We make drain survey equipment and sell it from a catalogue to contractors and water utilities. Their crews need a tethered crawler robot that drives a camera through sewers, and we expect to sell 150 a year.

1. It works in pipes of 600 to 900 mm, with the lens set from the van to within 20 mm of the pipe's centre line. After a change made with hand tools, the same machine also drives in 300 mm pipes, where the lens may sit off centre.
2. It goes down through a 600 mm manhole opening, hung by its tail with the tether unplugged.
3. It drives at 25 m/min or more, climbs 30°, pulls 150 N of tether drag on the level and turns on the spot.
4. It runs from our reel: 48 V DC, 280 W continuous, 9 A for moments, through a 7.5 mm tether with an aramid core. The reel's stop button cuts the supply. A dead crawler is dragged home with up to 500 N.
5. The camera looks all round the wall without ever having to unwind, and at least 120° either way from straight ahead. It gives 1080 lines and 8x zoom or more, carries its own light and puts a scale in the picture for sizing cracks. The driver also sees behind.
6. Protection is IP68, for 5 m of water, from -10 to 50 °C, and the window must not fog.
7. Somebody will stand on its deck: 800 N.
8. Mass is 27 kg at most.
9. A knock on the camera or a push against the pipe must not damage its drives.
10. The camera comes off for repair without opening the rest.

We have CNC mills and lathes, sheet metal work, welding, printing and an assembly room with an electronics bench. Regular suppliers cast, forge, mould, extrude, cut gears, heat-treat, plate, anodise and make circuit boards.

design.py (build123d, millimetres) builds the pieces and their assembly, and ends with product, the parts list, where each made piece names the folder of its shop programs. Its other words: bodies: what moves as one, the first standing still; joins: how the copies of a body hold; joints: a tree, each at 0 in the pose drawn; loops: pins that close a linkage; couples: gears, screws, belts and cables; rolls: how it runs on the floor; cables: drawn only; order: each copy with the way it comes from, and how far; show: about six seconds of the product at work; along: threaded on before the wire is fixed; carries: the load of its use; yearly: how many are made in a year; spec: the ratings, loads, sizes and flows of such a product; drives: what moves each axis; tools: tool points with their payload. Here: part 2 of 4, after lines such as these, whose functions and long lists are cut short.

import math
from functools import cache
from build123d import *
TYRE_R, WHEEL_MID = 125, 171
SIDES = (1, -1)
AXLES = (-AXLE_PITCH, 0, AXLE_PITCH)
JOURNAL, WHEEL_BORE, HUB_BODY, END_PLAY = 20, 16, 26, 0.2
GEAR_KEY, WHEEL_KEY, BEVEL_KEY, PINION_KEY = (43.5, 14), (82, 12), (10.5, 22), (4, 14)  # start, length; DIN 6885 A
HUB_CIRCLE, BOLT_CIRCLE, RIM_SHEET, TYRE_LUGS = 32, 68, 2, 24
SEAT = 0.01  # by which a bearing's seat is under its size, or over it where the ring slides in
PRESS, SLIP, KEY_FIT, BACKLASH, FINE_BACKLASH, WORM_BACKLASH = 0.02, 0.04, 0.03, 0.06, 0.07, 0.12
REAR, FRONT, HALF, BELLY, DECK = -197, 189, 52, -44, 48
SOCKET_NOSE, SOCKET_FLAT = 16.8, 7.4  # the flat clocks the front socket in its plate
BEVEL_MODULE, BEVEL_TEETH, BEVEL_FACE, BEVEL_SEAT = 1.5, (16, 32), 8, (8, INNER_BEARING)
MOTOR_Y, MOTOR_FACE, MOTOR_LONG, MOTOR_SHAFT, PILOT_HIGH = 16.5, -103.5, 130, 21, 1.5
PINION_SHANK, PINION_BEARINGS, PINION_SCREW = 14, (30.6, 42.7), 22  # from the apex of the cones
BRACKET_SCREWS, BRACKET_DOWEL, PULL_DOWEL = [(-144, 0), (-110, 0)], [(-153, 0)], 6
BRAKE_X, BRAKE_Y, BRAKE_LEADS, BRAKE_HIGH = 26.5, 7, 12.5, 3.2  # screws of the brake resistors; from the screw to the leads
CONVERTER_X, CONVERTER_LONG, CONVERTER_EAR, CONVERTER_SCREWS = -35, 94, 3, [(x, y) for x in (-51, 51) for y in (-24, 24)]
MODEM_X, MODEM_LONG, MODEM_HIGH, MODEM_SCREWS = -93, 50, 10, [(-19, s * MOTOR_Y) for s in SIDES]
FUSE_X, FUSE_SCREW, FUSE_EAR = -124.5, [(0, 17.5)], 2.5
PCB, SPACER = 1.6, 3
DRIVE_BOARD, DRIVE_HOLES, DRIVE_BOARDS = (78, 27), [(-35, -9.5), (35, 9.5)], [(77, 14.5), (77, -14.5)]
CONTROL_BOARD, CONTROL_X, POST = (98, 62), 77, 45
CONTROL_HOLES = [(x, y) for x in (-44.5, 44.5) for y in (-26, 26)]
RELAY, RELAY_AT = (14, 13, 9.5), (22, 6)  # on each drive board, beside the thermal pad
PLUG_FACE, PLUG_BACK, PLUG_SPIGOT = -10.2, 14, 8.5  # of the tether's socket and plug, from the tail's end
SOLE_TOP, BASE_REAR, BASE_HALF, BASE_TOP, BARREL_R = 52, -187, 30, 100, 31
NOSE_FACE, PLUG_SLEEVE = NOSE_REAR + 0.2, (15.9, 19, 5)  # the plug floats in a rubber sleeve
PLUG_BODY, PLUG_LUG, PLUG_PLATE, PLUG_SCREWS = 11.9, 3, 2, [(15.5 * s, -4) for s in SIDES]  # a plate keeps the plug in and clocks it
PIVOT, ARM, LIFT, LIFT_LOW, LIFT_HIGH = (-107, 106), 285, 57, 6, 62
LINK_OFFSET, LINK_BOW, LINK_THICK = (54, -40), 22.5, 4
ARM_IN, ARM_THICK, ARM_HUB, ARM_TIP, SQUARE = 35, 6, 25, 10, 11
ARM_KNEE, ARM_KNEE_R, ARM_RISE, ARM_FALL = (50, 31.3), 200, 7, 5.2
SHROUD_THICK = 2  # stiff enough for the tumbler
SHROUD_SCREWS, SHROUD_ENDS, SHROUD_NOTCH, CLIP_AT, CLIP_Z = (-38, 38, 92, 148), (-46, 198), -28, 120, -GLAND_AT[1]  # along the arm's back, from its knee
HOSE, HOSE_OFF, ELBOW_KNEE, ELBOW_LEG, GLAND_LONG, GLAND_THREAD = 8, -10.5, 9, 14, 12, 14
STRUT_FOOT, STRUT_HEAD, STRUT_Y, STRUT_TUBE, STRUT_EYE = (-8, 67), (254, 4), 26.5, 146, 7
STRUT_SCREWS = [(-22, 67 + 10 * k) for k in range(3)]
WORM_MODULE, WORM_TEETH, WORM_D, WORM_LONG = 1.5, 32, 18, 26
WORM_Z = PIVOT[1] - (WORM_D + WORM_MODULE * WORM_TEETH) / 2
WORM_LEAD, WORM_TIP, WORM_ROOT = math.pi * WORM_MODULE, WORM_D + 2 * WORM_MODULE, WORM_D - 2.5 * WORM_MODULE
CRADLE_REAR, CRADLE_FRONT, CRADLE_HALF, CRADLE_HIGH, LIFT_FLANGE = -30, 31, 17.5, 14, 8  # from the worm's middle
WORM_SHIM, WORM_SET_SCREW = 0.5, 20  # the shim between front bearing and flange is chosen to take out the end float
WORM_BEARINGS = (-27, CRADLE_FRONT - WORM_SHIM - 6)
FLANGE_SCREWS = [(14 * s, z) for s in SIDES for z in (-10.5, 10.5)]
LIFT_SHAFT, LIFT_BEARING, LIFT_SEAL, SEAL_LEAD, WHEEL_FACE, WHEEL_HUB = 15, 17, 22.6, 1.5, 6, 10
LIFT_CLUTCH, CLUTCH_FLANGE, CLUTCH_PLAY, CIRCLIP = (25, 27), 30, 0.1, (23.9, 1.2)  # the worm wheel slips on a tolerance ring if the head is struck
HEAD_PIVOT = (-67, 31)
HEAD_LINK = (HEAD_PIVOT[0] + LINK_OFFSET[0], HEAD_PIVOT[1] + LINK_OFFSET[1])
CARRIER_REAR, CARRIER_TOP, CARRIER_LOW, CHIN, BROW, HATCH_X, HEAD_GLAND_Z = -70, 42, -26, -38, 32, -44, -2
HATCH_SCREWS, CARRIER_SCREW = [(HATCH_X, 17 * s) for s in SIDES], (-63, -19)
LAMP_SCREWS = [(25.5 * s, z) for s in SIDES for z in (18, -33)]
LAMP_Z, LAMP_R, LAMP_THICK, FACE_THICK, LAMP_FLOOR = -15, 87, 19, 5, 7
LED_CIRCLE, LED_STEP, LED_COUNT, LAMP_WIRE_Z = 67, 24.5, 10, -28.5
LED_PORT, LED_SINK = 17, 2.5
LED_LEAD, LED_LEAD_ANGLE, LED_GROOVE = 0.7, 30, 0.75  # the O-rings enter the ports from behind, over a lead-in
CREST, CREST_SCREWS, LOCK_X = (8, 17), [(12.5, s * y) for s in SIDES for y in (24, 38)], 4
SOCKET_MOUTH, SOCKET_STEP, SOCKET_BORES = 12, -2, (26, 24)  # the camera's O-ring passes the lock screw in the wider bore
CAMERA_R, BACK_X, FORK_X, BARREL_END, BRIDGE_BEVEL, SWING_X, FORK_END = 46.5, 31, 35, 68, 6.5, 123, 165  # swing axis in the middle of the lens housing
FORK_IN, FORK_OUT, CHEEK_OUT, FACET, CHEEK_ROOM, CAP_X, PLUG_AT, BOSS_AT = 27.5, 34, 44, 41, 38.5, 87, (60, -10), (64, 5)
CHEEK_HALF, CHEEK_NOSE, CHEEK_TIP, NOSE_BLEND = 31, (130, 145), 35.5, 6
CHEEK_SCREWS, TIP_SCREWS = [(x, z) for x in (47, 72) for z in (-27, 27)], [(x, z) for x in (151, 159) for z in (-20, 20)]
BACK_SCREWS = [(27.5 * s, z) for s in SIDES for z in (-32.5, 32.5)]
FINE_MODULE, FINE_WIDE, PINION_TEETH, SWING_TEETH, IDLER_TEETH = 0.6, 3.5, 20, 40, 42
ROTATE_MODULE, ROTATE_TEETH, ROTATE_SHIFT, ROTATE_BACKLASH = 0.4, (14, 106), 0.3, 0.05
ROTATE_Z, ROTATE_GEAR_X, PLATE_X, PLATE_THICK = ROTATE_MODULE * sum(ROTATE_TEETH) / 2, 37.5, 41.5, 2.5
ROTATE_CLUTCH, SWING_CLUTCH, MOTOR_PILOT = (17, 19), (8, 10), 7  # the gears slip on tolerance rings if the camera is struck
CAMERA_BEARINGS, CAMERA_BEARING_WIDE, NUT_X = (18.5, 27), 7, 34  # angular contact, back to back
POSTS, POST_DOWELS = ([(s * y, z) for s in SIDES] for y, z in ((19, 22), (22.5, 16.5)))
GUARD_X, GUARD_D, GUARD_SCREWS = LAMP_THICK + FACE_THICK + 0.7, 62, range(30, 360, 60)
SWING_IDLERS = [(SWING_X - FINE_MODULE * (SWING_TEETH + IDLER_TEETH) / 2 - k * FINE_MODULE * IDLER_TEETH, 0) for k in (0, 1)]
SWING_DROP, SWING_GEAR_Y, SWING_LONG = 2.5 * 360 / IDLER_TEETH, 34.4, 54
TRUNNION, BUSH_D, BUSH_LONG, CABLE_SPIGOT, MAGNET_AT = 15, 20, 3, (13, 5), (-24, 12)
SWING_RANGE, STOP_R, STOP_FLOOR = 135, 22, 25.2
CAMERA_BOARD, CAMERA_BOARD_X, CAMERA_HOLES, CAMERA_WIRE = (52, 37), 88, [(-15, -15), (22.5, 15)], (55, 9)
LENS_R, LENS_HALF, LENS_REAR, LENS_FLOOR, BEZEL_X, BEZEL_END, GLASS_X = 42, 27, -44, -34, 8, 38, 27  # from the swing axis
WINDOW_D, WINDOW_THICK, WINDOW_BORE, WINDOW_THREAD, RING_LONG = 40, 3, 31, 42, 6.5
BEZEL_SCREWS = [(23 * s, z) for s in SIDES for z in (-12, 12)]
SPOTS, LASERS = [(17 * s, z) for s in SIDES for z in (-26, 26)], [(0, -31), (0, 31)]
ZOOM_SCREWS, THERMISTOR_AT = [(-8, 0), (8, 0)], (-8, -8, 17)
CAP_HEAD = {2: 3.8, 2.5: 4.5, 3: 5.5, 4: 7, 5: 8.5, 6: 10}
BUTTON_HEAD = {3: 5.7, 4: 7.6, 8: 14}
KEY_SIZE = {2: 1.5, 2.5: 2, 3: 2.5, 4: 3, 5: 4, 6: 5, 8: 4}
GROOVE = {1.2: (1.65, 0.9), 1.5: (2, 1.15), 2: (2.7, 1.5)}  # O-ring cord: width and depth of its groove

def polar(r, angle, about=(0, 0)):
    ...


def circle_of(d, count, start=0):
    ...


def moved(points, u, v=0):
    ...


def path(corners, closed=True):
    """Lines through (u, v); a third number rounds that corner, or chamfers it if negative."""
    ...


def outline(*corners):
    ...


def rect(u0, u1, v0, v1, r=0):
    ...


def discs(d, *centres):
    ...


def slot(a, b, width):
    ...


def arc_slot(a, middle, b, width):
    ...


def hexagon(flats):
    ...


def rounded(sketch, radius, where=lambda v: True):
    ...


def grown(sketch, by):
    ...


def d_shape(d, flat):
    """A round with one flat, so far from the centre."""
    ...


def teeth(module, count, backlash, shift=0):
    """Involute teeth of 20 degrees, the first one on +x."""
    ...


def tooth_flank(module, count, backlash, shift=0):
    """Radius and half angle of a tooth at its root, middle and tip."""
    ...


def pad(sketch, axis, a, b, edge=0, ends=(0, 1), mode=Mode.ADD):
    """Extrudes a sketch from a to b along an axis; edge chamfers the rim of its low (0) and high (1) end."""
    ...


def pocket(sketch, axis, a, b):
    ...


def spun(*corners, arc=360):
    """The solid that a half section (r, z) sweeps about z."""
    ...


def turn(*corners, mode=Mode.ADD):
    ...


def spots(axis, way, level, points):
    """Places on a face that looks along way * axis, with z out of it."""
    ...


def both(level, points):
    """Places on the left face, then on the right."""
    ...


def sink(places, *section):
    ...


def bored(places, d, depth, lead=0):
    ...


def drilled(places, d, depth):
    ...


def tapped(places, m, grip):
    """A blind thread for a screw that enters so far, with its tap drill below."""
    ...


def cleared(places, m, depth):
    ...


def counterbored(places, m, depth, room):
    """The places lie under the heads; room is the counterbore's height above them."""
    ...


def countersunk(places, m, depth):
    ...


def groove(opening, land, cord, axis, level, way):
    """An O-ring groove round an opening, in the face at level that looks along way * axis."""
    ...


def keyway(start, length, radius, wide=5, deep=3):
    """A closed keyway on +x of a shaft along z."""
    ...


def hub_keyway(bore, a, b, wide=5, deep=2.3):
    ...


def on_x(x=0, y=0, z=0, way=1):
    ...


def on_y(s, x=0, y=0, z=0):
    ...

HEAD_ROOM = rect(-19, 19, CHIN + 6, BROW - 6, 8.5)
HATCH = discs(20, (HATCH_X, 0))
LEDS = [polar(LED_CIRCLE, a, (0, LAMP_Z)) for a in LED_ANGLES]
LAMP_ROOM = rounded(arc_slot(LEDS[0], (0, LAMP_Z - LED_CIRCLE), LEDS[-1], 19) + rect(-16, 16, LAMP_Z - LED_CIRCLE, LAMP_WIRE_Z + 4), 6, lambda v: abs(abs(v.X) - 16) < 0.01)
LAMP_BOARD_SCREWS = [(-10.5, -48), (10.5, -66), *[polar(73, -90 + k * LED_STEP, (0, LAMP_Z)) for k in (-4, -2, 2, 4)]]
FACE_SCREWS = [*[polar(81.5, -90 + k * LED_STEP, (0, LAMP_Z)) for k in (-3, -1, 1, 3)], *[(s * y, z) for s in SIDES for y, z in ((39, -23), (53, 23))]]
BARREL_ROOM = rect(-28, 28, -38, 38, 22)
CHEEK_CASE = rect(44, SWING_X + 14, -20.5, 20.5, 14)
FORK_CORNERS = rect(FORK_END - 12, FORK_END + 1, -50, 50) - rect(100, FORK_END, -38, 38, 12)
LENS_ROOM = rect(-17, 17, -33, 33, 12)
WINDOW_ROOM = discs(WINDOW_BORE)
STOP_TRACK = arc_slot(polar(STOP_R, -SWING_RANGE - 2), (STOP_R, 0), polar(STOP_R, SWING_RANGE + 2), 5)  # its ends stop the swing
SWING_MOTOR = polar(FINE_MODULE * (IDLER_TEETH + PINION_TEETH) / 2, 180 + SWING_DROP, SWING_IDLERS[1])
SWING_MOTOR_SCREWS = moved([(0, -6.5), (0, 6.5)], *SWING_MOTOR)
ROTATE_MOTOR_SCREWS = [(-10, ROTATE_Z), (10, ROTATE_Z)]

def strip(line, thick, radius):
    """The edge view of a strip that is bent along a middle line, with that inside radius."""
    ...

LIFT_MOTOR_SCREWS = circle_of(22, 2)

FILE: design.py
def make_motor_flange():
    with BuildPart() as flange:
        pad(rect(-CRADLE_HALF, CRADLE_HALF, -CRADLE_HIGH, CRADLE_HIGH, 1), "Z", 0, LIFT_FLANGE)
        bored([Pos(0, 0, LIFT_FLANGE)], 14.5, LIFT_FLANGE, 0.4)
        cleared(spots("Z", 1, LIFT_FLANGE, FLANGE_SCREWS), 3, LIFT_FLANGE)
        counterbored(spots("Z", -1, 3, LIFT_MOTOR_SCREWS), 2.5, LIFT_FLANGE - 3, 3)
    return flange.part


def make_lift_shaft():
    end, half, r = ARM_IN + ARM_THICK - 0.2, SQUARE / 2 - 0.05, LIFT_SHAFT / 2
    with BuildPart() as shaft:
        turn((0, -ARM_IN), (r - 0.5, -ARM_IN), (r, SEAL_LEAD - ARM_IN), (r, ARM_IN - SEAL_LEAD), (r - 0.5, ARM_IN), (0, ARM_IN))  # the cones lead the seals' inner lips on
        pad(rect(-half, half, -half, half, 1.8), "Z", -end, end)
        keyway(-WHEEL_HUB, 2 * WHEEL_HUB, LIFT_SHAFT / 2)
        tapped([Pos(0, 0, end), Pos(0, 0, -end) * Rot(180, 0, 0)], 5, 10)
    return shaft.part


def make_clutch_hub():  # keyed to the lift shaft; the worm wheel sits on it on a tolerance ring, between flange and circlip
    bore, seat, root, face = (LIFT_SHAFT + PRESS) / 2, LIFT_CLUTCH[0] / 2, CIRCLIP[0] / 2, WHEEL_FACE + CLUTCH_PLAY
    with BuildPart() as hub:
        turn((bore, -WHEEL_HUB, -0.5), (seat, -WHEEL_HUB, -0.3), (seat, -face - 2), (CLUTCH_FLANGE / 2, -face - 2), (CLUTCH_FLANGE / 2, -face), (seat, -face),
             (seat, face), (root, face), (root, face + CIRCLIP[1] + 0.1), (seat, face + CIRCLIP[1] + 0.1), (seat, WHEEL_HUB, -0.5), (bore, WHEEL_HUB, -0.5))  # DIN 471 groove
        hub_keyway(LIFT_SHAFT, -WHEEL_HUB, WHEEL_HUB)
    return hub.part


def sleeve(bore, outside, long, edge=0.3):
    with BuildPart() as ring:
        turn((bore / 2, 0), (outside / 2, 0, -edge), (outside / 2, long, -edge), (bore / 2, long))
    return ring.part


def make_wheel_spacer():
    return sleeve(15.1, 18, LIFT_BEARING - WHEEL_HUB - 0.1)


def make_grit_shield():
    return sleeve(15.1, 32, ARM_IN - BASE_HALF - 0.2, 0.5)


def make_arm_cap():
    return sleeve(5.5, 21, 2, 0.5)


def make_pivot_spacer():
    return sleeve(12.1, 20, ARM_IN - BASE_HALF - 1.2)


def guard_spots(radius):
    return [Rot(0, 0, angle) * on_x(radius, 0, (BACK_X - GUARD_X) / 2) for angle in GUARD_SCREWS]


def make_guard_ring():
    with BuildPart() as guard:
        add(sleeve(36 + 2 * SLIP, GUARD_D, BACK_X - GUARD_X, 1))
        bored(guard_spots(GUARD_D / 2), 3, GUARD_D / 2 - 17)  # M3
    return guard.part


# ---------------------------------------------------------------- arms and links; x runs from pivot to pivot

def arm_back(s, off=0):
    """A point so far along the arm's back from its knee, and so far off it; and the slope there."""
    slope = ARM_RISE if s < 0 else -ARM_FALL
    return polar(off, slope + 90, polar(s, slope, ARM_KNEE)), slope


def back_spots(off, level):
    return [Location(Plane((*p, level), x_dir=(0, 0, 1), z_dir=(*polar(1, slope + 90), 0))) for p, slope in (arm_back(s, off) for s in SHROUD_SCREWS)]


def make_lift_arm():
    half = ARM_THICK / 2
    heel = (ARM_KNEE[0] - 74.6, ARM_KNEE[1] - 74.6 * math.tan(math.radians(ARM_RISE)))
    toe = (ARM + ARM_TIP, ARM_KNEE[1] - (ARM + ARM_TIP - ARM_KNEE[0]) * math.tan(math.radians(ARM_FALL)))
    shape = outline((*heel, ARM_HUB - 1), (heel[0], -43, ARM_HUB - 1), (53, 1.5, 110), (toe[0], -ARM_TIP - 0.5, ARM_TIP - 0.5), (*toe, ARM_TIP - 0.5), (*ARM_KNEE, ARM_KNEE_R))
    with BuildPart() as arm:
        pad(shape, "Z", -half, half, 0.5)
        for a, b in ((44, 87), (97, 143), (153, 195)):
            pocket(outline(*[(*arm_back(s, off)[0], 4.2) for s, off in ((a, -5), (b, -5), (b, -15.5), (a, -15.5))]), "Z", -half, half)
        pocket(outline((24, 23.5, 4.2), (30, -3, 4.2), (56, 8.5, 60), (83, 12, 4.2), (83, 23.5, 4.2), (50, 26, 100)), "Z", -half, half)
        pocket(rect(-SQUARE / 2, SQUARE / 2, -SQUARE / 2, SQUARE / 2, 1.6), "Z", -half, half)
        bored(spots("Z", 1, half, [(ARM, 0)]), 14, ARM_THICK)
        bored(spots("Z", 1, half, [arm_back(s, -14)[0] for s in SHROUD_SCREWS[2:]]), 3, ARM_THICK)
        cleared(spots("Z", 1, half, [STRUT_HEAD]), 3, ARM_THICK)
        tapped(back_spots(0, 0), 3, 4.5)
    return arm.part


SHROUD_LINE = [arm_back(SHROUD_ENDS[0], SHROUD_THICK / 2)[0], polar(SHROUD_THICK / 2 / math.cos(math.radians((ARM_RISE + ARM_FALL) / 2)), 90 + (ARM_RISE - ARM_FALL) / 2, ARM_KNEE), arm_back(SHROUD_ENDS[1], SHROUD_THICK / 2)[0]]


def clip_spot(off):
    (u, v), slope = arm_back(CLIP_AT, off)
    return Location(Plane((u, v, CLIP_Z), x_dir=(0, 0, 1), z_dir=(*polar(1, slope + 90), 0)))


def make_arm_shroud():
    wide = ARM_IN + ARM_THICK
    with BuildPart() as shroud:
        pad(strip(SHROUD_LINE, SHROUD_THICK, ARM_KNEE_R), "Z", -wide, wide)
        pad(rect(-10, arm_back(SHROUD_NOTCH)[0][0], 1.5 - ARM_IN, ARM_IN - 1.5, 3), "Y", 0, 40, mode=Mode.SUBTRACT)  # room for the barrel
        for s in SIDES:
            cleared(back_spots(SHROUD_THICK, s * (ARM_IN + ARM_THICK / 2)), 3, SHROUD_THICK)
        cleared([clip_spot(SHROUD_THICK)], 3, SHROUD_THICK)
    return shroud.part


def make_lattice_link():
    radius = ARM**2 / (8 * LINK_BOW) + LINK_BOW / 2
    bow = lambda u: (u, LINK_BOW - radius + math.sqrt(radius**2 - (u - ARM / 2) ** 2))
    with BuildPart() as link:
        pad(arc_slot(bow(0), bow(ARM / 2), bow(ARM), 18.5), "Z", -LINK_THICK / 2, LINK_THICK / 2)
        for k in range(-2, 3):
            middle = ARM / 2 + 49.5 * k
            pocket(arc_slot(bow(middle - 16), bow(middle), bow(middle + 16), 10), "Z", -LINK_THICK / 2, LINK_THICK / 2)
        bored(spots("Z", 1, LINK_THICK / 2, [(0, 0), (ARM, 0)]), 10, LINK_THICK)
    return link.part


LINK_STUD = ARM_IN + LINK_THICK + 0.2 - BASE_HALF


def make_link_stud():
    collar = ARM_IN - BASE_HALF - 1.1
    with BuildPart() as stud:
        turn((2.6, 0), (7, 0), (7, collar, -0.3), (4 - SLIP / 2, collar), (4 - SLIP / 2, LINK_STUD, -0.3), (2.6, LINK_STUD))
    return stud.part


def make_pivot_bolt():
    shank = ARM_IN + ARM_THICK + 0.2 - BASE_HALF
    with BuildPart() as bolt:
        turn((0, -12), (4, -12, -1), (4, -2.5), (3.1, -2.5), (3.1, 0), (6 - SLIP / 2, 0, -0.3), (6 - SLIP / 2, shank), (0, shank))  # M8
        pad(hexagon(17), "Z", shank, shank + 4.5)
    return bolt.part


def strut_stud(long):
    with BuildPart() as stud:
        turn((0, -long - 2), (5, -long - 2, -0.3), (5, -long), (3 - SLIP / 2, -long), (3 - SLIP / 2, 0, -0.3), (0, 0))
        tapped([Pos()], 3, 5)
    return stud.part


def make_lower_strut_stud():
    return strut_stud(BASE_HALF - STRUT_Y + STRUT_EYE / 2)


def make_upper_strut_stud():
    return strut_stud(ARM_IN - STRUT_Y + STRUT_EYE / 2)


def strut_bracket(s):
    x, z = STRUT_FOOT
    with BuildPart() as bracket:
        pad(outline((-27, z - 6, 2), (x + 6, z - 6, 5.9), (x + 6, z + 6, 5.9), (-17, z + 6, 3.2), (-17, 93, 2), (-27, 93, 2)), "Y", s * BASE_HALF, s * (BASE_HALF + 3))
        countersunk(spots("Y", s, s * (BASE_HALF + 3), STRUT_SCREWS + [STRUT_FOOT]), 3, 3)
    return bracket.part


def make_left_strut_bracket():
    return strut_bracket(1)


def make_right_strut_bracket():
    return strut_bracket(-1)


# ---------------------------------------------------------------- head

def make_carrier():
    x, z = HEAD_PIVOT
    with BuildPart() as carrier:
        pad(outline((0, CHIN), (0, BROW), (-12, BROW, 6.5), (-22, CARRIER_TOP, 2), (x - 10, CARRIER_TOP, 9), (x - 10, z - 8, 6), (CARRIER_REAR, z - 15, 6.5), (CARRIER_REAR, CARRIER_LOW, 6),
                    (-17, CARRIER_LOW, 6.5), (-17, CHIN)), "Y", -BASE_HALF, BASE_HALF)
        for s in SIDES:
            pocket(rect(x + 12, 10, BROW, CARRIER_TOP + 15, 6.5), "Y", s * (BASE_HALF - 1), s * BASE_HALF)
        bored(both(BASE_HALF, [CARRIER_SCREW]), 8, 2)
        tapped(both(BASE_HALF - 2, [CARRIER_SCREW]), 4, 6)  # accessory threads
        pocket(rect(-19, 19, CARRIER_LOW + 5, BROW - 6, 8.5), "X", -58, 0)
        pocket(HEAD_ROOM, "X", -12, 0)
        groove(HEAD_ROOM, 1.3, 1.5, "X", 0, 1)
        tapped(spots("X", 1, 0, LAMP_SCREWS), 4, 6)
        pocket(HATCH, "Z", 20, CARRIER_TOP)
        groove(HATCH, 1.5, 1.5, "Z", CARRIER_TOP, 1)
        tapped(spots("Z", 1, CARRIER_TOP, HATCH_SCREWS), 3, 5)
        tapped(both(BASE_HALF, [HEAD_PIVOT]), 8, 12)
        tapped(both(BASE_HALF, [HEAD_LINK]), 5, 5.8)
        bored([on_x(CARRIER_REAR, 0, HEAD_GLAND_Z, -1)], GLAND_THREAD, 12)  # M14 x 1.5
    return carrier.part


def make_carrier_lid():
    with BuildPart() as lid:
        pad(rect(HATCH_X - 21, HATCH_X + 21, -22, 22, 9), "Z", 0, 3, 0.8, [1])
        countersunk(spots("Z", 1, 3, HATCH_SCREWS), 3, 3)
    return lid.part


def lamp_face(radius):
    return rounded(discs(2 * radius, (0, LAMP_Z)) & rect(-100, 100, -110, BROW - LAMP_R + radius), 30, lambda v: v.Y > 0)


def make_lamp_housing():
    with BuildPart() as lamp:
        pad(lamp_face(LAMP_R), "X", 0, LAMP_THICK, 0.8, [1])
        pad(outline((-84, -5), (84, -5), (81, 27, 2), (55, BROW), (-55, BROW), (-81, 27, 2)), "X", 0, 11)
        pad(grown(HEAD_ROOM, -0.05), "X", -2, 0, 0.5, [0])  # register and camera socket
        pad(discs(33), "X", -20, 0)
        bored([on_x(LAMP_THICK)], 39, LAMP_THICK - SOCKET_MOUTH)
        bored([on_x(SOCKET_MOUTH)], SOCKET_BORES[0], SOCKET_MOUTH - SOCKET_STEP, 0.5)
        bored([on_x(SOCKET_STEP)], SOCKET_BORES[1], 12, 0.8)
        bored([on_x(SOCKET_MOUTH)], 16, 32)
        pocket(LAMP_ROOM, "X", LAMP_FLOOR, LAMP_THICK)
        groove(LAMP_ROOM, 0.9, 1.2, "X", LAMP_THICK, 1)
        bored([on_x(LAMP_FLOOR, 0, LAMP_WIRE_Z)], 5, LAMP_FLOOR + 2)
        tapped(spots("X", 1, LAMP_FLOOR, LAMP_BOARD_SCREWS), 2.5, 3.4)
        tapped(spots("X", 1, LAMP_THICK, FACE_SCREWS), 2.5, 5)
        counterbored(spots("X", 1, 10, LAMP_SCREWS), 4, 10, LAMP_THICK - 10)
        tapped(spots("Z", 1, BROW, CREST_SCREWS), 3, 4)
        bored(spots("Z", 1, BROW, [(LOCK_X, 0)]), 4.5, 10)
        bored(spots("Z", 1, BROW, [(LOCK_X, 0)]), 4, BROW - 8)  # M4
    return lamp.part


def make_lamp_face():
    opening = outline((-19, -19, 19), (19, -19, 19), (19, 5, 6), (41, 12, 8), (41, 40), (-41, 40), (-41, 12, 8), (-19, 5, 6))
    with BuildPart() as face:
        pad(rounded(lamp_face(LAMP_R - 1) - opening, 8, lambda v: v.Y > 25 and abs(v.X) < 42), "X", 0, FACE_THICK, 1, [1])
        bored(spots("X", 1, FACE_THICK, LEDS), LED_PORT, FACE_THICK, LED_SINK)
        sink(spots("X", -1, 0, LEDS), (0, 0), (LED_PORT / 2 + LED_LEAD * math.tan(math.radians(LED_LEAD_ANGLE)), 0), (LED_PORT / 2, -LED_LEAD), (0, -LED_LEAD))
        countersunk(spots("X", 1, FACE_THICK, FACE_SCREWS), 2.5, FACE_THICK)
    return face.part


def make_lamp_crest():
    with BuildPart() as crest:
        pad(rounded(discs(122, (0, BROW - 30)) & rect(-51, 51, BROW, 70), 1, lambda v: v.Y > BROW + 1), "X", *CREST)
        for s in SIDES:
            pocket(rect(s * 3, s * 15, BROW + 6, BROW + 23, 2.2), "X", *CREST)
        counterbored(spots("Z", 1, BROW + 8, CREST_SCREWS), 3, 8, 20)
    return crest.part


# ---------------------------------------------------------------- camera

def make_spindle():  # plugs into the lamp, and carries the camera's bearings and slip ring
    wide, plug = ((d - SLIP) / 2 for d in SOCKET_BORES)
    step, seat, end = SOCKET_STEP + 0.3, ROTATE_CLUTCH[0] / 2, ROTATE_GEAR_X + FINE_WIDE
    with BuildPart() as spindle:
        turn((8, -14, -0.4), (plug, -14, -0.8), (plug, -9), (10.85, -9), (10.85, -7), (plug, -7), (plug, step), (wide, step, -0.4), (wide, SOCKET_MOUTH, -0.3), (11, SOCKET_MOUTH), (11, CAMERA_BEARINGS[0], -0.3),
             (10, CAMERA_BEARINGS[0]), (10, NUT_X - 2), (9.3, NUT_X - 2), (9.3, NUT_X), (10, NUT_X), (10, ROTATE_GEAR_X, -0.3), (seat, ROTATE_GEAR_X), (seat, end, -0.3), (6.25, end), (6.25, 2), (8, 2))  # M20 x 1
        pocket(rect(12, 14, -6, 6), "Z", LOCK_X - 3.25, LOCK_X + 3.25)
    return spindle.part


def make_spindle_nut():  # preloads the pair of bearings
    end = ROTATE_GEAR_X - 0.2
    with BuildPart() as nut:
        turn((10, NUT_X), (11.5, NUT_X), (11.5, NUT_X + 0.5), (15, NUT_X + 0.5), (15, end, -0.3), (10, end))  # M20 x 1
        bored(spots("Z", 1, end, circle_of(26, 2)), 2, end - NUT_X)  # for a pin spanner
    return nut.part


def barrel():
    return discs(2 * CAMERA_R) & rect(-FORK_OUT, FORK_OUT, -CAMERA_R - 1, CAMERA_R + 1)


def make_camera_back():
    with BuildPart() as back:
        pad(barrel(), "X", BACK_X, FORK_X, 0.6, [0])
        pad(discs(36), "X", 12.5, BACK_X, 0.5, [0])
        pad(grown(BARREL_ROOM, -0.05), "X", FORK_X, FORK_X + 1)  # register, posts and bearing seats
        for post, dowel_at in zip(POSTS, POST_DOWELS):
            pad(slot(post, dowel_at, 6), "X", FORK_X, PLATE_X)
        bored([on_x(12.5, way=-1)], 32 - SEAT, CAMERA_BEARINGS[0] + CAMERA_BEARING_WIDE - 12.5, 0.4)  # bearing 71804 and its seal
        bored([on_x(12.5, way=-1)], 29, 24)
        bored([on_x(FORK_X + 1)], 32 - SEAT, FORK_X + 1 - CAMERA_BEARINGS[1])
        bored([on_x(FORK_X + 1)], 42, 2)
        tapped(spots("X", 1, PLATE_X, POSTS), 2.5, 3.5)
        drilled(spots("X", 1, PLATE_X, POST_DOWELS), 2.5 - PRESS, 4.3)
        countersunk(spots("X", -1, BACK_X, BACK_SCREWS), 2.5, FORK_X - BACK_X)
    return back.part


def make_camera_fork():
    with BuildPart() as fork:
        pad(barrel(), "X", FORK_X, FORK_END)
        pocket(rect(BARREL_END, FORK_END + 10, -FORK_IN, FORK_IN), "Z", -CAMERA_R, CAMERA_R)
        for s in SIDES:
            pocket(outline((BARREL_END - BRIDGE_BEVEL, s * CAMERA_R), (BARREL_END, s * (CAMERA_R - BRIDGE_BEVEL)), (BARREL_END, s * CAMERA_R)), "Y", -FORK_IN, FORK_IN)
        pocket(FORK_CORNERS, "Y", -FORK_OUT, FORK_OUT)
        pocket(BARREL_ROOM, "X", FORK_X, BARREL_END - 2)
        groove(BARREL_ROOM, 1, 1.2, "X", FORK_X, -1)
        tapped(spots("X", -1, FORK_X, BACK_SCREWS), 2.5, 4)
        tapped(both(FORK_OUT, CHEEK_SCREWS), 2.5, 3.5)
        for d, depth in ((BUSH_D, BUSH_LONG), (TRUNNION + 2.4, BUSH_LONG + 2), (TRUNNION + 0.4, FORK_OUT - FORK_IN)):  # the bush closes the O-ring's groove
            bored(both(FORK_OUT, [(SWING_X, 0)]), d, depth)
        bored(both(FORK_OUT, TIP_SCREWS), 2, FORK_OUT - FORK_IN)  # M2
        bored([on_y(1, SWING_X + STOP_R, FORK_OUT)], 4, FORK_OUT - FORK_IN)  # M4 stop screw
        drilled(spots("Y", 1, FORK_OUT, SWING_IDLERS), 3 - PRESS, 4.5)
        bored(spots("Y", 1, FORK_OUT, [SWING_MOTOR]), MOTOR_PILOT, 7)
        bored(spots("Y", -1, -FORK_OUT, [SWING_MOTOR]), 16.5, 7)  # the motor goes in here
        counterbored(spots("Y", 1, FORK_OUT - 2.5, SWING_MOTOR_SCREWS), 2, 4.5, 2.5)
        bored(spots("Y", -1, -FORK_OUT, [CAMERA_WIRE]), 10, 7)
        tapped(spots("Y", -1, -FORK_OUT, moved(CAMERA_HOLES, CAMERA_BOARD_X)), 2, 3)
    return fork.part


def cheek(plug):
    with BuildPart() as cover:
        pad(discs(2 * CAMERA_R) & rect(FORK_OUT, CHEEK_OUT, -CHEEK_HALF, CHEEK_HALF), "X", FORK_X, FORK_END)
        pocket(outline((CHEEK_NOSE[0], CHEEK_OUT), (CHEEK_NOSE[1], CHEEK_TIP, NOSE_BLEND), (FORK_END, CHEEK_TIP), (FORK_END, CHEEK_OUT)), "Z", -CAMERA_R, CAMERA_R)  # blend
        pocket(FORK_CORNERS, "Y", FORK_OUT, CHEEK_OUT)
        pocket(rect(FORK_X, CAP_X + 18, -CHEEK_HALF, CHEEK_HALF), "Y", FACET, CHEEK_OUT)
        pocket(CHEEK_CASE, "Y", FORK_OUT, CHEEK_ROOM)
        groove(CHEEK_CASE, 1, 1.2, "Y", FORK_OUT, -1)
        counterbored(spots("Y", 1, FORK_OUT + 1.5, CHEEK_SCREWS), 2.5, 1.5, 6)
        countersunk(spots("Y", 1, CHEEK_TIP, TIP_SCREWS), 2, CHEEK_TIP - FORK_OUT)  # screws in the four holes of the tip hold the seal shut
        bored(spots("Y", 1, FACET, [(CAP_X, 0)]), 2.5, 3)  # M2.5
        if plug:
            pad(discs(11, BOSS_AT), "Y", FACET, FACET + 0.6)
            bored(spots("Y", 1, FACET, [PLUG_AT]), 5, 3)  # M5
    return cover.part


def cheek_lines(off, count=16):
    """Straight lines so far off a cheek's round flanks and slanted nose, each group as one zigzag."""
    first, last = math.degrees(math.acos(CHEEK_OUT / CAMERA_R)), math.degrees(math.asin(CHEEK_HALF / CAMERA_R))
    zigzag = lambda pairs: [end for k, pair in enumerate(pairs) for end in pair[::-1 if k % 2 else 1]]
    flanks = [zigzag([[(x, *polar(CAMERA_R + off, s * (first + (last - first) * k / count))) for x in (FORK_X - 1, FORK_END + 1)] for k in range(count + 1)]) for s in SIDES]
    fall = (CHEEK_NOSE[1] - CHEEK_NOSE[0], CHEEK_TIP - CHEEK_OUT)
    slope = math.degrees(math.atan2(fall[1], fall[0]))
    straight = math.hypot(*fall) + NOSE_BLEND * math.tan(math.radians(slope / 2))
    nose = [polar(off, slope + 90, polar(straight * k / count, slope, (CHEEK_NOSE[0], CHEEK_OUT))) for k in range(count + 1)]
    return [*flanks, zigzag([[(*p, s * (CHEEK_HALF + 1)) for s in SIDES] for p in nose])]


def make_left_cheek():
    return cheek(plug=True)


def make_right_cheek():
    return cheek(plug=False)


def make_cheek_cap():
    with BuildPart() as cap:
        pad(discs(32), "Z", 0, 2.5, 0.6, [1])
        countersunk([Pos(0, 0, 2.5)], 2.5, 2.5)
    return cap.part


def fine_gear(bore, *toothing):
    with BuildPart() as gear:
        pad(teeth(*toothing) - bore, "Z", 0, FINE_WIDE)
    return gear.part


PINION_BORE = d_shape(3 + SLIP, 1 + SLIP / 2)


def make_rotate_gear():
    return fine_gear(discs(ROTATE_CLUTCH[1]), ROTATE_MODULE, ROTATE_TEETH[1], ROTATE_BACKLASH, -ROTATE_SHIFT)


def make_rotate_pinion():
    return fine_gear(PINION_BORE, ROTATE_MODULE, ROTATE_TEETH[0], ROTATE_BACKLASH, ROTATE_SHIFT)


def make_camera_pinion():  # of the swing
    return fine_gear(PINION_BORE, FINE_MODULE, PINION_TEETH, FINE_BACKLASH)


def make_swing_idler():
    return fine_gear(discs(3.05), FINE_MODULE, IDLER_TEETH, FINE_BACKLASH)


def make_swing_gear():
    return fine_gear(discs(SWING_CLUTCH[1]), FINE_MODULE, SWING_TEETH, FINE_BACKLASH)


def make_motor_plate():
    with BuildPart() as plate:
        pad(outline((-6, -6, 4), (6, -6, 4), (25.5, 13, 3), (25.5, 20, 3), (21, 27, 3), (10, 31, 4), (-10, 31, 4), (-21, 27, 3), (-25.5, 20, 3), (-25.5, 13, 3)), "Z", 0, PLATE_THICK)
        bored(spots("Z", 1, PLATE_THICK, [(0, 0)]), 5.3, PLATE_THICK)  # the slip ring's rotor is bedded in silicone
        bored(spots("Z", 1, PLATE_THICK, [(0, ROTATE_Z)]), MOTOR_PILOT, PLATE_THICK)
        bored(spots("Z", 1, PLATE_THICK, POST_DOWELS), 2.5 + PRESS, PLATE_THICK)
        cleared(spots("Z", 1, PLATE_THICK, POSTS), 2.5, PLATE_THICK)
        cleared(spots("Z", 1, PLATE_THICK, ROTATE_MOTOR_SCREWS), 2, PLATE_THICK)
    return plate.part


def make_drive_trunnion():
    end = SWING_GEAR_Y + FINE_WIDE
    with BuildPart() as pin:
        pad(d_shape(8 - SLIP, 3.3 - SLIP / 2), "Z", 19, LENS_HALF, 0.3, [0])
        pad(discs(TRUNNION - SLIP), "Z", LENS_HALF, SWING_GEAR_Y, 0.5)
        pad(discs(SWING_CLUTCH[0]), "Z", SWING_GEAR_Y, end, 0.3, [1])
        bored([Pos(0, 0, end)], 4.5, 20)
    return pin.part


def make_cable_trunnion():  # its bore passes the plug of the lens housing's lead
    spigot, start, r = (CABLE_SPIGOT[0] - SLIP) / 2, LENS_HALF - CABLE_SPIGOT[1] + 0.3, (TRUNNION - SLIP) / 2
    with BuildPart() as pin:
        turn((5.3, start, -0.3), (spigot, start, -0.3), (spigot, LENS_HALF), (r, LENS_HALF, -0.5), (r, FORK_OUT, -0.3), (5.3, FORK_OUT, -0.5))
    return pin.part


def make_swing_bush():
    return sleeve(TRUNNION + PRESS, BUSH_D + 2 * PRESS, BUSH_LONG)


def lens_blank():
    return on_x() * spun((0, LENS_REAR), (LENS_R, LENS_REAR, 24), (LENS_R, BEZEL_X), (0, BEZEL_X))


def make_lens_housing():
    with BuildPart() as housing:
        add(lens_blank())
        pad(rect(-LENS_HALF, LENS_HALF, -50, 50), "X", LENS_REAR, BEZEL_X, mode=Mode.INTERSECT)
        pocket(rect(-22, 0, -6.5, 6.5, 3.2), "Z", 36.5, LENS_R)
        pocket(LENS_ROOM, "X", -2, BEZEL_X)
        pocket(rect(-17, 17, -20, 20, 5.2), "X", LENS_FLOOR, BEZEL_X)
        groove(LENS_ROOM, 1, 1.2, "X", BEZEL_X, 1)
        pocket(Rot(0, 0, 90) * d_shape(8, 3.3), "Y", 0, LENS_HALF)
        bored([on_y(-1, 0, LENS_HALF)], *CABLE_SPIGOT)
        bored([on_y(-1, 0, LENS_HALF)], 11, LENS_HALF)
        bored(spots("Y", -1, -LENS_HALF, [MAGNET_AT]), 6.1, 3.5)
        tapped(spots("X", 1, BEZEL_X, BEZEL_SCREWS), 2.5, 5)
        pocket(STOP_TRACK, "Y", STOP_FLOOR, LENS_HALF)
        cleared(spots("X", -1, LENS_FLOOR - 6, ZOOM_SCREWS), 2.5, 6)
        pocket(discs(7, *ZOOM_SCREWS), "X", LENS_REAR, LENS_FLOOR - 6)  # seats of the sealing washers
    return housing.part

SPOT_WIRES = [(math.copysign(14, y), math.copysign(24.5, z)) for y, z in SPOTS]


def bezel_blank():
    bore, core = WINDOW_BORE / 2, (WINDOW_THREAD - 1) / 2
    return on_x() * spun((bore, BEZEL_X), (LENS_R, BEZEL_X), (LENS_R, BEZEL_END, -4), (core, BEZEL_END, -1.5), (core, GLASS_X), (bore, GLASS_X))


def make_bezel():
    with BuildPart() as bezel:
        add(bezel_blank())
        pad(rect(-LENS_HALF, LENS_HALF, -50, 50), "X", BEZEL_X, BEZEL_END, mode=Mode.INTERSECT)
        pocket(STOP_TRACK, "Y", STOP_FLOOR, LENS_HALF)
        bored([on_x(BEZEL_END)], WINDOW_THREAD, BEZEL_END - GLASS_X - WINDOW_THICK + 0.5)  # M42 x 1
        groove(WINDOW_ROOM, 1.2, 1.2, "X", GLASS_X, 1)
        drilled(spots("X", 1, BEZEL_END, [p for at in LASERS for p in moved(circle_of(11.5, 4, 45), *at)]), 1.8, 1)
        bored(spots("X", 1, BEZEL_END, SPOTS), 11.1, 9)
        bored(spots("X", 1, BEZEL_END, LASERS), 8.1, 15)
        bored(spots("X", 1, BEZEL_END, SPOT_WIRES + LASERS), 3, BEZEL_END - BEZEL_X)  # cable ways
        counterbored(spots("X", 1, BEZEL_END - 10, BEZEL_SCREWS), 2.5, 20, 10)
    return bezel.part


def make_window_ring():
    """Holds the window on its O-ring and on the shoulder that takes the water's pressure."""
    r = WINDOW_THREAD / 2
    with BuildPart() as retainer:
        turn((15, 0), (r, 0, -0.6), (r, RING_LONG, -0.6), (r - 1, RING_LONG), (15, RING_LONG - 5))  # M42 x 1
        pocket(rect(-1.25, 1.25, -r - 1, r + 1), "Z", RING_LONG - 1.5, RING_LONG)  # two slots for a spanner
    return retainer.part


# ---------------------------------------------------------------- circuit boards

def board(shape, holes, d, thick=PCB):
    with BuildPart() as pcb:
        pad(shape - discs(d, *holes), "Z", 0, thick)
    return pcb.part


def card(size):
    return rect(-size[0] / 2, size[0] / 2, -size[1] / 2, size[1] / 2, 2)


def make_drive_board():
    return board(card(DRIVE_BOARD), DRIVE_HOLES, 3.2)


def make_lift_board():
    return board(card(DRIVE_BOARD), DRIVE_HOLES, 3.2)


def make_control_board():
    return board(card(CONTROL_BOARD), CONTROL_HOLES, 3.2)


def make_camera_board():
    return board(card(CAMERA_BOARD), CAMERA_HOLES, 2.2, 1)


def make_lamp_board():
    return board(grown(LAMP_ROOM, -0.5) - rect(-20, 20, LAMP_WIRE_Z - 4, 0), LAMP_BOARD_SCREWS, 2.7)


# ---------------------------------------------------------------- bought parts

def screw(m, long, head, top, socket):
    with BuildPart() as part:
        turn((0, -long), (m / 2, -long, -0.1 * m), *head, (0, top))
        pocket(hexagon(socket), "Z", top - 0.4 * m, top)
    return part.part


@cache
def cap_screw(m, long):
    return screw(m, long, [(m / 2, 0), (CAP_HEAD[m] / 2, 0), (CAP_HEAD[m] / 2, m, -0.08 * m)], m, KEY_SIZE[m])


@cache
def sunk_screw(m, long):
    return screw(m, long, [(m / 2, -0.62 * m), (1.12 * m, 0)], 0, 0.62 * m)


@cache
def button_screw(m, long):
    r = BUTTON_HEAD[m] / 2
    return screw(m, long, [(m / 2, 0), (r, 0), (r, 0.08 * m), (0.85 * r, 0.4 * m, 0.6 * m), (0.4 * m, 0.55 * m)], 0.55 * m, 0.62 * m)


@cache
def set_screw(m, long):
    return screw(m, long, [(m / 2, 0)], 0, m / 2)


@cache
def ring(bore, outside, long):
    with BuildPart() as part:
        pad(discs(outside) - discs(bore) if bore else discs(outside), "Z", 0, long)
    return part.part


@cache
def dowel(d, long):
    with BuildPart() as part:
        pad(discs(d), "Z", 0, long, 0.1 * d)
    return part.part


@cache
def lathed(*section):
    with BuildPart() as part:
        turn(*section)
    return part.part


def inner_ring(bore, outside, wide):
    race = bore / 2 + 0.16 * (outside - bore)
    return lathed((bore / 2, 0, -0.25), (race, 0), (race, wide), (bore / 2, wide, -0.25))


def outer_ring(bore, outside, wide):
    race = bore / 2 + 0.16 * (outside - bore) + 0.25
    return lathed((race, 0), (outside / 2, 0, -0.25), (outside / 2, wide, -0.25), (race, wide))


def lip_seal(bore, outside, wide):
    r, big = bore / 2, outside / 2
    return lathed((big, 0), (big, wide), (r + 0.6, wide), (r, wide / 2), (r, wide / 2 - 0.6), (r + 1.2, wide / 2), (r + 1.2, wide - 1), (big - 1, wide - 1), (big - 1, 0))


def twin_seal(bore, outside, wide):
    r, big, web = bore / 2, outside / 2, wide / 2 - 0.5
    half = [(r, 1.2), (r, 0.6), (r + 1.2, 0.6), (r + 1.2, web), (big - 1, web), (big - 1, 0), (big, 0)]
    return lathed((r + 0.6, wide / 2), *half, *[(u, wide - v) for u, v in half[::-1]])


def flanged_bush(bore, outside, flange, long):
    return lathed((bore / 2, -1), (flange / 2, -1), (flange / 2, 0), (outside / 2, 0), (outside / 2, long), (bore / 2, long))


@cache
def o_ring(bore, cord):
    with BuildPart() as part:
        Torus((bore + cord) / 2, cord / 2)
    return part.part


def cord_ring(opening, land, cord):
    """An O-ring as it lies in its groove, the groove's mouth at z = 0."""
    wide, deep = GROOVE[cord]
    line = Pos(0, 0, cord / 2 - deep) * grown(opening, land + wide / 2).face().outer_wire()
    return Part() + Solid.sweep(Face(Wire.make_circle(cord / 2, Plane(line @ 0, z_dir=line % 0))), line)


@cache
def key(long, radius, wide=5, deep=3):
    with BuildPart() as part:
        pad(slot((0, wide / 2), (0, long - wide / 2), wide), "X", radius - deep, radius - deep + wide)
    return part.part


def tolerance_ring(bore, outside, wide=FINE_WIDE):
    """Its waves press on shaft and hub."""
    return ring(bore - PRESS, outside + PRESS, wide)


def circlip():
    root, thick = CIRCLIP
    with BuildPart() as part:
        pad(discs(root + 5, (-0.5, 0)) + rect(root / 2 - 2, root / 2 + 4, -5, 5, 1.5) - discs(root) - rect(0, root, -0.75, 0.75), "Z", 0, thick)
        bored(spots("Z", 1, thick, [(root / 2 + 1.8, 2.8 * s) for s in SIDES]), 2, thick)
    return part.part


def pull_dowel():
    with BuildPart() as part:
        add(dowel(PULL_DOWEL, 16))
        bored([Pos(0, 0, 16)], 4, 6)  # M4, for the puller
    return part.part


def e_clip():
    with BuildPart() as part:
        pad(discs(23) - discs(12) - rect(-12, 0, -5.2, 5.2), "Z", 0, 1.3)
    return part.part


def hex_part(flats, high, bore=0, stud=0, stud_long=0, bore_deep=0):
    with BuildPart() as part:
        pad(hexagon(flats), "Z", 0, high)
        if stud:
            pad(discs(stud), "Z", -stud_long, 0)
        if bore:
            bored([Pos(0, 0, high)], bore, bore_deep or high)
    return part.part


def bevel_gear(count, mate, phase, body):
    """Straight bevel teeth, the cone's apex at the origin."""
    cone = math.atan2(count, mate)
    reach = BEVEL_MODULE * count / 2 / math.sin(cone)
    pitch, out, small = Vector(math.sin(cone), 0, math.cos(cone)) * reach, Vector(math.cos(cone), 0, -math.sin(cone)), 1 - BEVEL_FACE / reach
    flank = tooth_flank(BEVEL_MODULE, count / math.cos(cone), 0.15)
    flank = [(flank[0][0] - 0.6, flank[0][1]), *flank[1:]]
    ends = []
    for size in (0.995, small * 1.005):
        a, b = [[(pitch + out * (polar(r, s * half)[0] - reach * math.tan(cone)) + Vector(0, polar(r, s * half)[1], 0)) * size for r, half in flank] for s in SIDES]
        ends.append(Wire([Edge.make_three_point_arc(*a), Edge.make_line(a[2], b[2]), Edge.make_three_point_arc(*b[::-1]), Edge.make_line(b[0], a[0])]))
    root = pitch - out * 1.25 * BEVEL_MODULE
    with BuildPart() as gear:
        turn(*body[0], (root.X * small, root.Z * small), (root.X, root.Z), *body[1])
        with PolarLocations(0, count, phase):
            add(Solid.make_loft(ends, ruled=True))
    return gear.part


def bevel_wheel():
    a, b = (y - MOTOR_Y for y in BEVEL_SEAT)
    with BuildPart() as gear:
        add(bevel_gear(*BEVEL_TEETH[::-1], 0, ([(7.5, a), (12, a), (12, 10.7), (15.7, 10.7)], [(22.5, 15), (12, 15), (12, b - 1.5), (9.5, b - 1.5), (9.5, b), (7.5, b, -0.4)])))
        hub_keyway(15, a, b)
    return gear.part


def bevel_pinion():
    """Its ground shank runs in two needle bearings; the end of the gearhead's shaft sets its place on the cone."""
    face, r = MOTOR_FACE - AXLES[0], PINION_SHANK / 2
    seat, end = face - MOTOR_SHAFT, face - 2.5
    with BuildPart() as gear:
        add(bevel_gear(*BEVEL_TEETH, 180 / BEVEL_TEETH[0], ([(1.7, PINION_SCREW), (3, PINION_SCREW), (3, 17.4)], [(9, 25.6), (9, 30), (r, 30), (r, end, -0.5), (4, end), (4, seat), (1.7, seat)])))
        hub_keyway(8, seat + 1.5, end, 3, 1.4)
    return gear.part


def worm():  # one start, right-handed, self-locking
    (rear, front), tip, half = WORM_BEARINGS, WORM_TIP / 2, WORM_LONG / 2
    gap = lambda d: WORM_LEAD / 2 + WORM_BACKLASH + (d - WORM_D) * math.tan(math.radians(20))
    section = Plane.XZ * outline(*[(d / 2, s * gap(d) / 2) for d, s in ((WORM_ROOT, -1), (WORM_TIP + 0.6, -1), (WORM_TIP + 0.6, 1), (WORM_ROOT, 1))])
    thread = Solid.sweep(section.face(), Wire([Edge.make_helix(WORM_LEAD, WORM_LEAD, WORM_D / 2)]), is_frenet=True)
    with BuildPart() as shaft:
        turn((0, rear), (4, rear, -0.4), (4, rear + 7), (6, rear + 7), (6, -half), (tip, -half), (tip, half), (6.75, half), (6.75, front), (5, front), (5, front + 6, -0.4), (0, front + 6))
        drilled([Pos(0, 0, front + 6)], 6, 16)
        for k in range(-4, 4):
            add(Pos(0, 0, k * WORM_LEAD) * thread, mode=Mode.SUBTRACT)
        bored([Rot(0, 0, -WORM_TURN) * on_x(6.95, 0, WORM_SET_SCREW)], 4, 6)  # M4
    return shaft.part


def worm_wheel_gap(z):
    """The gap that the worm's hob leaves so far off the wheel's middle; each flank point is cut when its normal meets the pitch point."""
    radius, slope, lean, flanks = WORM_MODULE * WORM_TEETH / 2, math.tan(math.radians(20)), WORM_MODULE / 2, []
    tip = math.sqrt((WORM_D / 2 + 1.25 * WORM_MODULE) ** 2 - z**2)
    for s in SIDES:
        flank = []
        for h in (tip, tip - 1.2, tip - 3):
            r, deep = math.hypot(h, z), h - WORM_D / 2
            along = s * (WORM_LEAD / 4 + WORM_BACKLASH / 2 - (r - WORM_D / 2) * slope) + lean * math.atan2(z, h)
            contact = deep / (s * slope * h / r + lean * z / r**2)
            flank.append((math.hypot(radius - deep, contact), math.degrees(math.atan2(contact, radius - deep) - (contact - along) / radius)))
        flanks.append([(*polar(*p), z) for p in ((radius + WORM_D / 2 - tip - 0.2, flank[0][1]), *flank, (radius + 6, flank[2][1]))])
    a, b = flanks
    return Wire([*[e for p in flanks for e in (Edge.make_line(*p[:2]), Edge.make_three_point_arc(*p[1:4]), Edge.make_line(*p[3:]))], Edge.make_line(a[0], b[0]), Edge.make_line(a[4], b[4])])


def worm_wheel():  # its throat wraps the worm, so that the teeth touch along a line
    gap = Solid.make_loft([worm_wheel_gap(k * (WHEEL_FACE + 0.2) / 2) for k in range(-2, 3)])
    with BuildPart() as wheel:
        pad(discs(WORM_MODULE * (WORM_TEETH + 3)), "Z", -WHEEL_FACE, WHEEL_FACE)
        Torus(PIVOT[1] - WORM_Z, WORM_D / 2 - WORM_MODULE, mode=Mode.SUBTRACT)
        add([Rot(0, 0, 360 * (k + 0.5) / WORM_TEETH) * gap for k in range(WORM_TEETH)], mode=Mode.SUBTRACT)
        bored(spots("Z", -1, -WHEEL_FACE, [(0, 0)]), LIFT_CLUTCH[1], 2 * WHEEL_FACE, 0.5)
    return wheel.part


def gearmotor(d, long, gearhead, shaft, screws, m, pilot):
    """The case: gearhead, motor and end cap behind the mounting face at z = 0."""
    with BuildPart() as case:
        turn((0, -long), (d / 2 - 1, -long, -0.5), (d / 2 - 1, -0.9 * long), (d / 2 - 0.3, -0.9 * long), (d / 2 - 0.3, -gearhead), (d / 2, -gearhead), (d / 2, 0, -0.3), (0, 0))
        pad(discs(pilot - 0.03), "Z", 0, PILOT_HIGH)
        bored([Pos(0, 0, PILOT_HIGH)], shaft + 0.06, PILOT_HIGH + 2 * shaft)
        bored(spots("Z", 1, 0, screws), m, 2.2 * m)
    return case.part


def motor_shaft(d, long, flat):
    with BuildPart() as shaft:
        pad(d_shape(d, flat), "Z", -2 * d + 0.1, long)
    return shaft.part


def keyed_shaft():
    with BuildPart() as shaft:
        pad(discs(8), "Z", -15.9, MOTOR_SHAFT, 0.4)
        add(Pos(0, 0, PINION_KEY[0]) * key(PINION_KEY[1], 4, 3, 1.8))
        bored([Pos(0, 0, MOTOR_SHAFT)], 3, 9)
    return shaft.part


def grommet(wall=6):
    return lathed((4.2, -wall - 1), (5.8, -wall - 1), (5.8, -wall), (5.1, -wall), (5.1, 0), (5.8, 0), (5.8, 1), (4.2, 1))


def drive_relay():
    long, wide, high = RELAY
    with BuildPart() as part:
        pad(rect(-long / 2, long / 2, -wide / 2, wide / 2, 0.5), "Z", 0, high)
    return part.part


def fuse_holder():
    with BuildPart() as part:
        pad(rect(-4.5, 4.5, -14, 14, 1), "Z", 0, 10)
        pad(rect(-4.5, 4.5, 0, 21, 1), "Z", 0, FUSE_EAR)
        cleared(spots("Z", 1, FUSE_EAR, FUSE_SCREW), 3, FUSE_EAR)
    return part.part


def brake_resistor():  # TO-220, the origin under its screw
    with BuildPart() as part:
        pad(rect(-5.2, 5.2, -3.5, BRAKE_LEADS), "Z", 0, BRAKE_HIGH)
        bored([Pos(0, 0, BRAKE_HIGH)], 3.2, BRAKE_HIGH)
    return part.part


def front_socket():
    with BuildPart() as part:
        turn((0, -24), (9.95, -24), (9.95, -11.5), (10.95, -11.5), (10.95, -9), (9.85, -9), (9.85, -7), (10.95, -7), (10.95, -3), (13.4, -3), (13.4, 0), (0, 0))
        pad(d_shape(SOCKET_NOSE, SOCKET_FLAT), "Z", 0, 3.5)
        bored([Pos(0, 0, 3.5)], PLUG_BODY + 0.1, 13.5, 0.6)
    return part.part


def nose_plug():
    """Its collar lies between the plug plate and the floor of the sleeve's seat."""
    r, collar, face = PLUG_BODY / 2, PLUG_SLEEVE[0] / 2, NOSE_FACE - FRONT
    with BuildPart() as part:
        turn((0, -9.8), (r, -9.8, -0.6), (r, face + PLUG_PLATE), (collar, face + PLUG_PLATE), (collar, face + PLUG_PLATE + PLUG_SLEEVE[2], -0.4), (0, face + PLUG_PLATE + PLUG_SLEEVE[2]))
        pad(rect(0, collar - 0.2, -PLUG_LUG / 2, PLUG_LUG / 2), "Z", face, face + PLUG_PLATE)
    return part.part


def tether_socket():
    recess = PLUG_SPIGOT / 2 + 0.05
    return lathed((0, -26), (8, -26), (8, -20), (12, -20), (12, -18), (10, -18), (10, PLUG_FACE), (recess, PLUG_FACE), (recess, PLUG_FACE - 6), (0, PLUG_FACE - 6))


def tether_plug():
    """Its shoulder squeezes an O-ring on the socket's face when the sleeve is screwed home."""
    r, shoulder = PLUG_SPIGOT / 2, PLUG_FACE + GROOVE[2][1]
    return lathed((0, PLUG_FACE - 5), (r, PLUG_FACE - 5, -0.5), (r, shoulder), (6.95, shoulder), (6.95, PLUG_BACK), (0, PLUG_BACK))


def converter():
    half = CONVERTER_LONG / 2
    with BuildPart() as part:
        pad(rect(-half - 8, half + 8, -30, 30, 3), "Z", 0, CONVERTER_EAR)
        pad(rect(-half, half, -30, 30, 3), "Z", 0, 14)
        cleared(spots("Z", 1, CONVERTER_EAR, CONVERTER_SCREWS), 3, CONVERTER_EAR)
    return part.part


def modem():
    with BuildPart() as part:
        pad(rect(-MODEM_LONG / 2, MODEM_LONG / 2, -30, 30, 3), "Z", 0, MODEM_HIGH)
        cleared(spots("Z", 1, MODEM_HIGH, MODEM_SCREWS), 3, MODEM_HIGH)
    return part.part


TYRE_CASE = [(51, 25), (63, 30.5), (68, 33), (88, 41, 50), (109, 34, 16), (118, 12, 60)]
TYRE_LINER = [(51, 19), (68, 27), (88, 35, 44), (104.5, 29.5, 12), (112.5, 10, 54)]


def flip(half):
    return [(r, -z, *more) for r, z, *more in half]


def pneumatic_tyre():
    knob = [(114, 1.5), (TYRE_R, 1.5), (TYRE_R - 0.7, 12.5), (113, 12.5)]
    bar = [(113, 9), (TYRE_R - 0.6, 9), (122, 21, 40), (116.5, 30), (107, 27)]
    shoulder = [(105, 31.5), (112.5, 35), (106, 40, 8), (98, 40.5), (97, 34)]
    step = 360 / TYRE_LUGS
    lugs = [Rot(0, 0, (start + shift) * step) * spun(*side(shape), arc=share * step)
            for side, shift in ((list, 0), (flip, 0.5)) for shape, start, share in ((knob, -0.36, 0.48), (bar, 0.04, 0.48), (shoulder, 0.15, 0.3), (shoulder, 0.68, 0.24))]
    bead = [(71, 32), (71, 35.2), (73, 36), (73, 32)]
    with BuildPart() as tyre:
        turn(*TYRE_CASE, *flip(TYRE_CASE)[::-1], *flip(TYRE_LINER), *TYRE_LINER[::-1])
        for rib in ([(116, -0.8), (121, -0.8), (121, 0.8), (116, 0.8)], bead, flip(bead)):  # the mould's seam round the crown, and a rib on each wall
            turn(*rib)
        add([Rot(0, 0, k * step) * lug for k in range(TYRE_LUGS) for lug in lugs])
    return tyre.part


def inner_tube():
    air = [(52.5, 18), (68.6, 25.6), (88, 33.5, 42.5), (103.4, 28.4, 10.5), (111, 9.8, 52.5)]
    stem = Rot(0, 0, 45) * (Plane.XZ * path([(52, 8), (38, 8, 5), (35, 36)], closed=False))
    with BuildPart() as tube:
        turn(*TYRE_LINER, *flip(TYRE_LINER)[::-1])
        turn(*air, *flip(air)[::-1], mode=Mode.SUBTRACT)
        add(Solid.sweep(Face(Wire.make_circle(3.5, Plane(stem @ 0, z_dir=stem % 0))), stem))
    return tube.part


def rim_half():
    with BuildPart() as rim:
        turn((20, 0), (48, 0, 5), (49, 14, 3), (51, 17, 3), (51, 25.2, 2), (64, 31.2), (63.4, 32.8), (49, 26.6, 4), (49, 17.5, 5), (47, 14.5, 1), (46.1, RIM_SHEET, 3), (20, RIM_SHEET))
        cleared(spots("Z", 1, RIM_SHEET, circle_of(BOLT_CIRCLE, 4)), 8, RIM_SHEET)
        bored([Rot(0, 0, 45) * on_x(52, 0, 8)], 8, 8)
    return rim.part


def gas_spring_tube():
    with BuildPart() as tube:
        turn((0, 4), (3.1, 4), (3.1, 8), (4, 9), (4, 13), (7.5, 13, 2), (7.5, STRUT_TUBE - 12), (6.8, STRUT_TUBE - 11), (7.5, STRUT_TUBE - 10), (7.5, STRUT_TUBE, 1.5), (3.03, STRUT_TUBE), (3.03, 16), (0, 16))
        pad(discs(11) - discs(6), "Y", 0.2 - STRUT_EYE / 2, STRUT_EYE / 2 - 0.2)
    return tube.part


def gas_spring_rod():
    with BuildPart() as rod:
        turn((0, 4), (3.1, 4), (3.1, 8), (4.5, 9), (4.5, 19), (3, 19), (3, 150), (0, 150))
        pad(discs(11) - discs(6), "Y", 0.2 - STRUT_EYE / 2, STRUT_EYE / 2 - 0.2)
    return rod.part


def cable_gland():
    r = GLAND_THREAD / 2
    with BuildPart() as gland:
        turn((4.5, -6), (r, -6), (r, GLAND_LONG, 1.5), (HOSE / 2, GLAND_LONG), (HOSE / 2, 2), (4.5, 2))
        pad(hexagon(17) - discs(12), "Z", 0, 3)
        pad(hexagon(17) - discs(12), "Z", 5, GLAND_LONG - 2)
    return gland.part


ELBOW_END = polar(ELBOW_LEG, 45, (0, ELBOW_KNEE))


def elbow_gland():
    line = Plane.XZ * path([(0, 0), (0, ELBOW_KNEE, 8), ELBOW_END], closed=False)
    mouth = Location(Plane(line @ 1, z_dir=line % 1))
    with BuildPart() as gland:
        add(Solid.sweep((discs(13) - discs(7)).face(), line))
        turn((3.5, -6), (GLAND_THREAD / 2, -6), (GLAND_THREAD / 2, 0), (3.5, 0))
        pad(hexagon(17) - discs(7), "Z", 0, 3)
        add(mouth * Pos(0, 0, -7) * hex_part(15, 5, 10))
        bored([mouth], HOSE, 8)
    return gland.part


def cable_clip():
    with BuildPart() as clip:
        pad(rect(-7, 7, -5, 5, 1), "Z", HOSE_OFF - 7, 0)
        pocket(discs(HOSE + 1.5, (0, HOSE_OFF)), "Y", -5, 5)
        bored([Pos()], 3, 5.2)
    return clip.part


def lamp_lens():
    """Its flange lies under the lamp's face; its foot, just clear of the board round the LED, takes the water's pressure."""
    foot, r, top = LAMP_FLOOR + PCB + END_PLAY - LAMP_THICK, LED_PORT / 2, FACE_THICK - LED_SINK + 0.5
    wide, deep = GROOVE[1.2]
    return lathed((0, foot + 3), (3, foot + 3), (3, foot), (5.5, foot), (r + 0.75, -2), (r + 0.75, 0), (r - 0.05, 0),
                  (r - 0.05, LED_GROOVE), (r - deep, LED_GROOVE), (r - deep, LED_GROOVE + wide), (r - 0.05, LED_GROOVE + wide), (r - 0.05, top), (0, top))


def slotted_valve():
    with BuildPart() as part:
        turn((0, -2.5), (2.5, -2.5), (2.5, 0), (5.5, 0), (5.5, 1.6, -0.4), (0, 1.6))
        pocket(rect(-6, 6, -0.5, 0.5), "Z", 0.8, 1.6)
    return part.part


def zoom_block():
    with BuildPart() as part:
        pad(rect(-15, 15, -17, 17, 3), "X", LENS_FLOOR, 6)
        pad(discs(28), "X", 6, GLASS_X - 2, 1, [1])
        bored([on_x(GLASS_X - 2)], 20, 1.5)
        bored(spots("X", -1, LENS_FLOOR, ZOOM_SCREWS), 2.5, 6)
    return part.part


def read_head():
    with BuildPart() as part:
        pad(rect(-9, 9, 8.5, 10.7), "Z", 0, 5.5)
    return part.part


# ---------------------------------------------------------------- places

CHASSIS = Pos(0, 0, TYRE_R)
ARM_TOP = polar(ARM, LIFT, PIVOT)
HEAD = CHASSIS * Pos(ARM_TOP[0] - HEAD_PIVOT[0], 0, ARM_TOP[1] - HEAD_PIVOT[1])
LENS = HEAD * Pos(SWING_X, 0, 0)
WORM = CHASSIS * Pos(PIVOT[0], 0, WORM_Z)
ACROSS, ALONG = Location(Plane.XZ), Location(Plane.YZ)
FLIP = Rot(180, 0, 0)
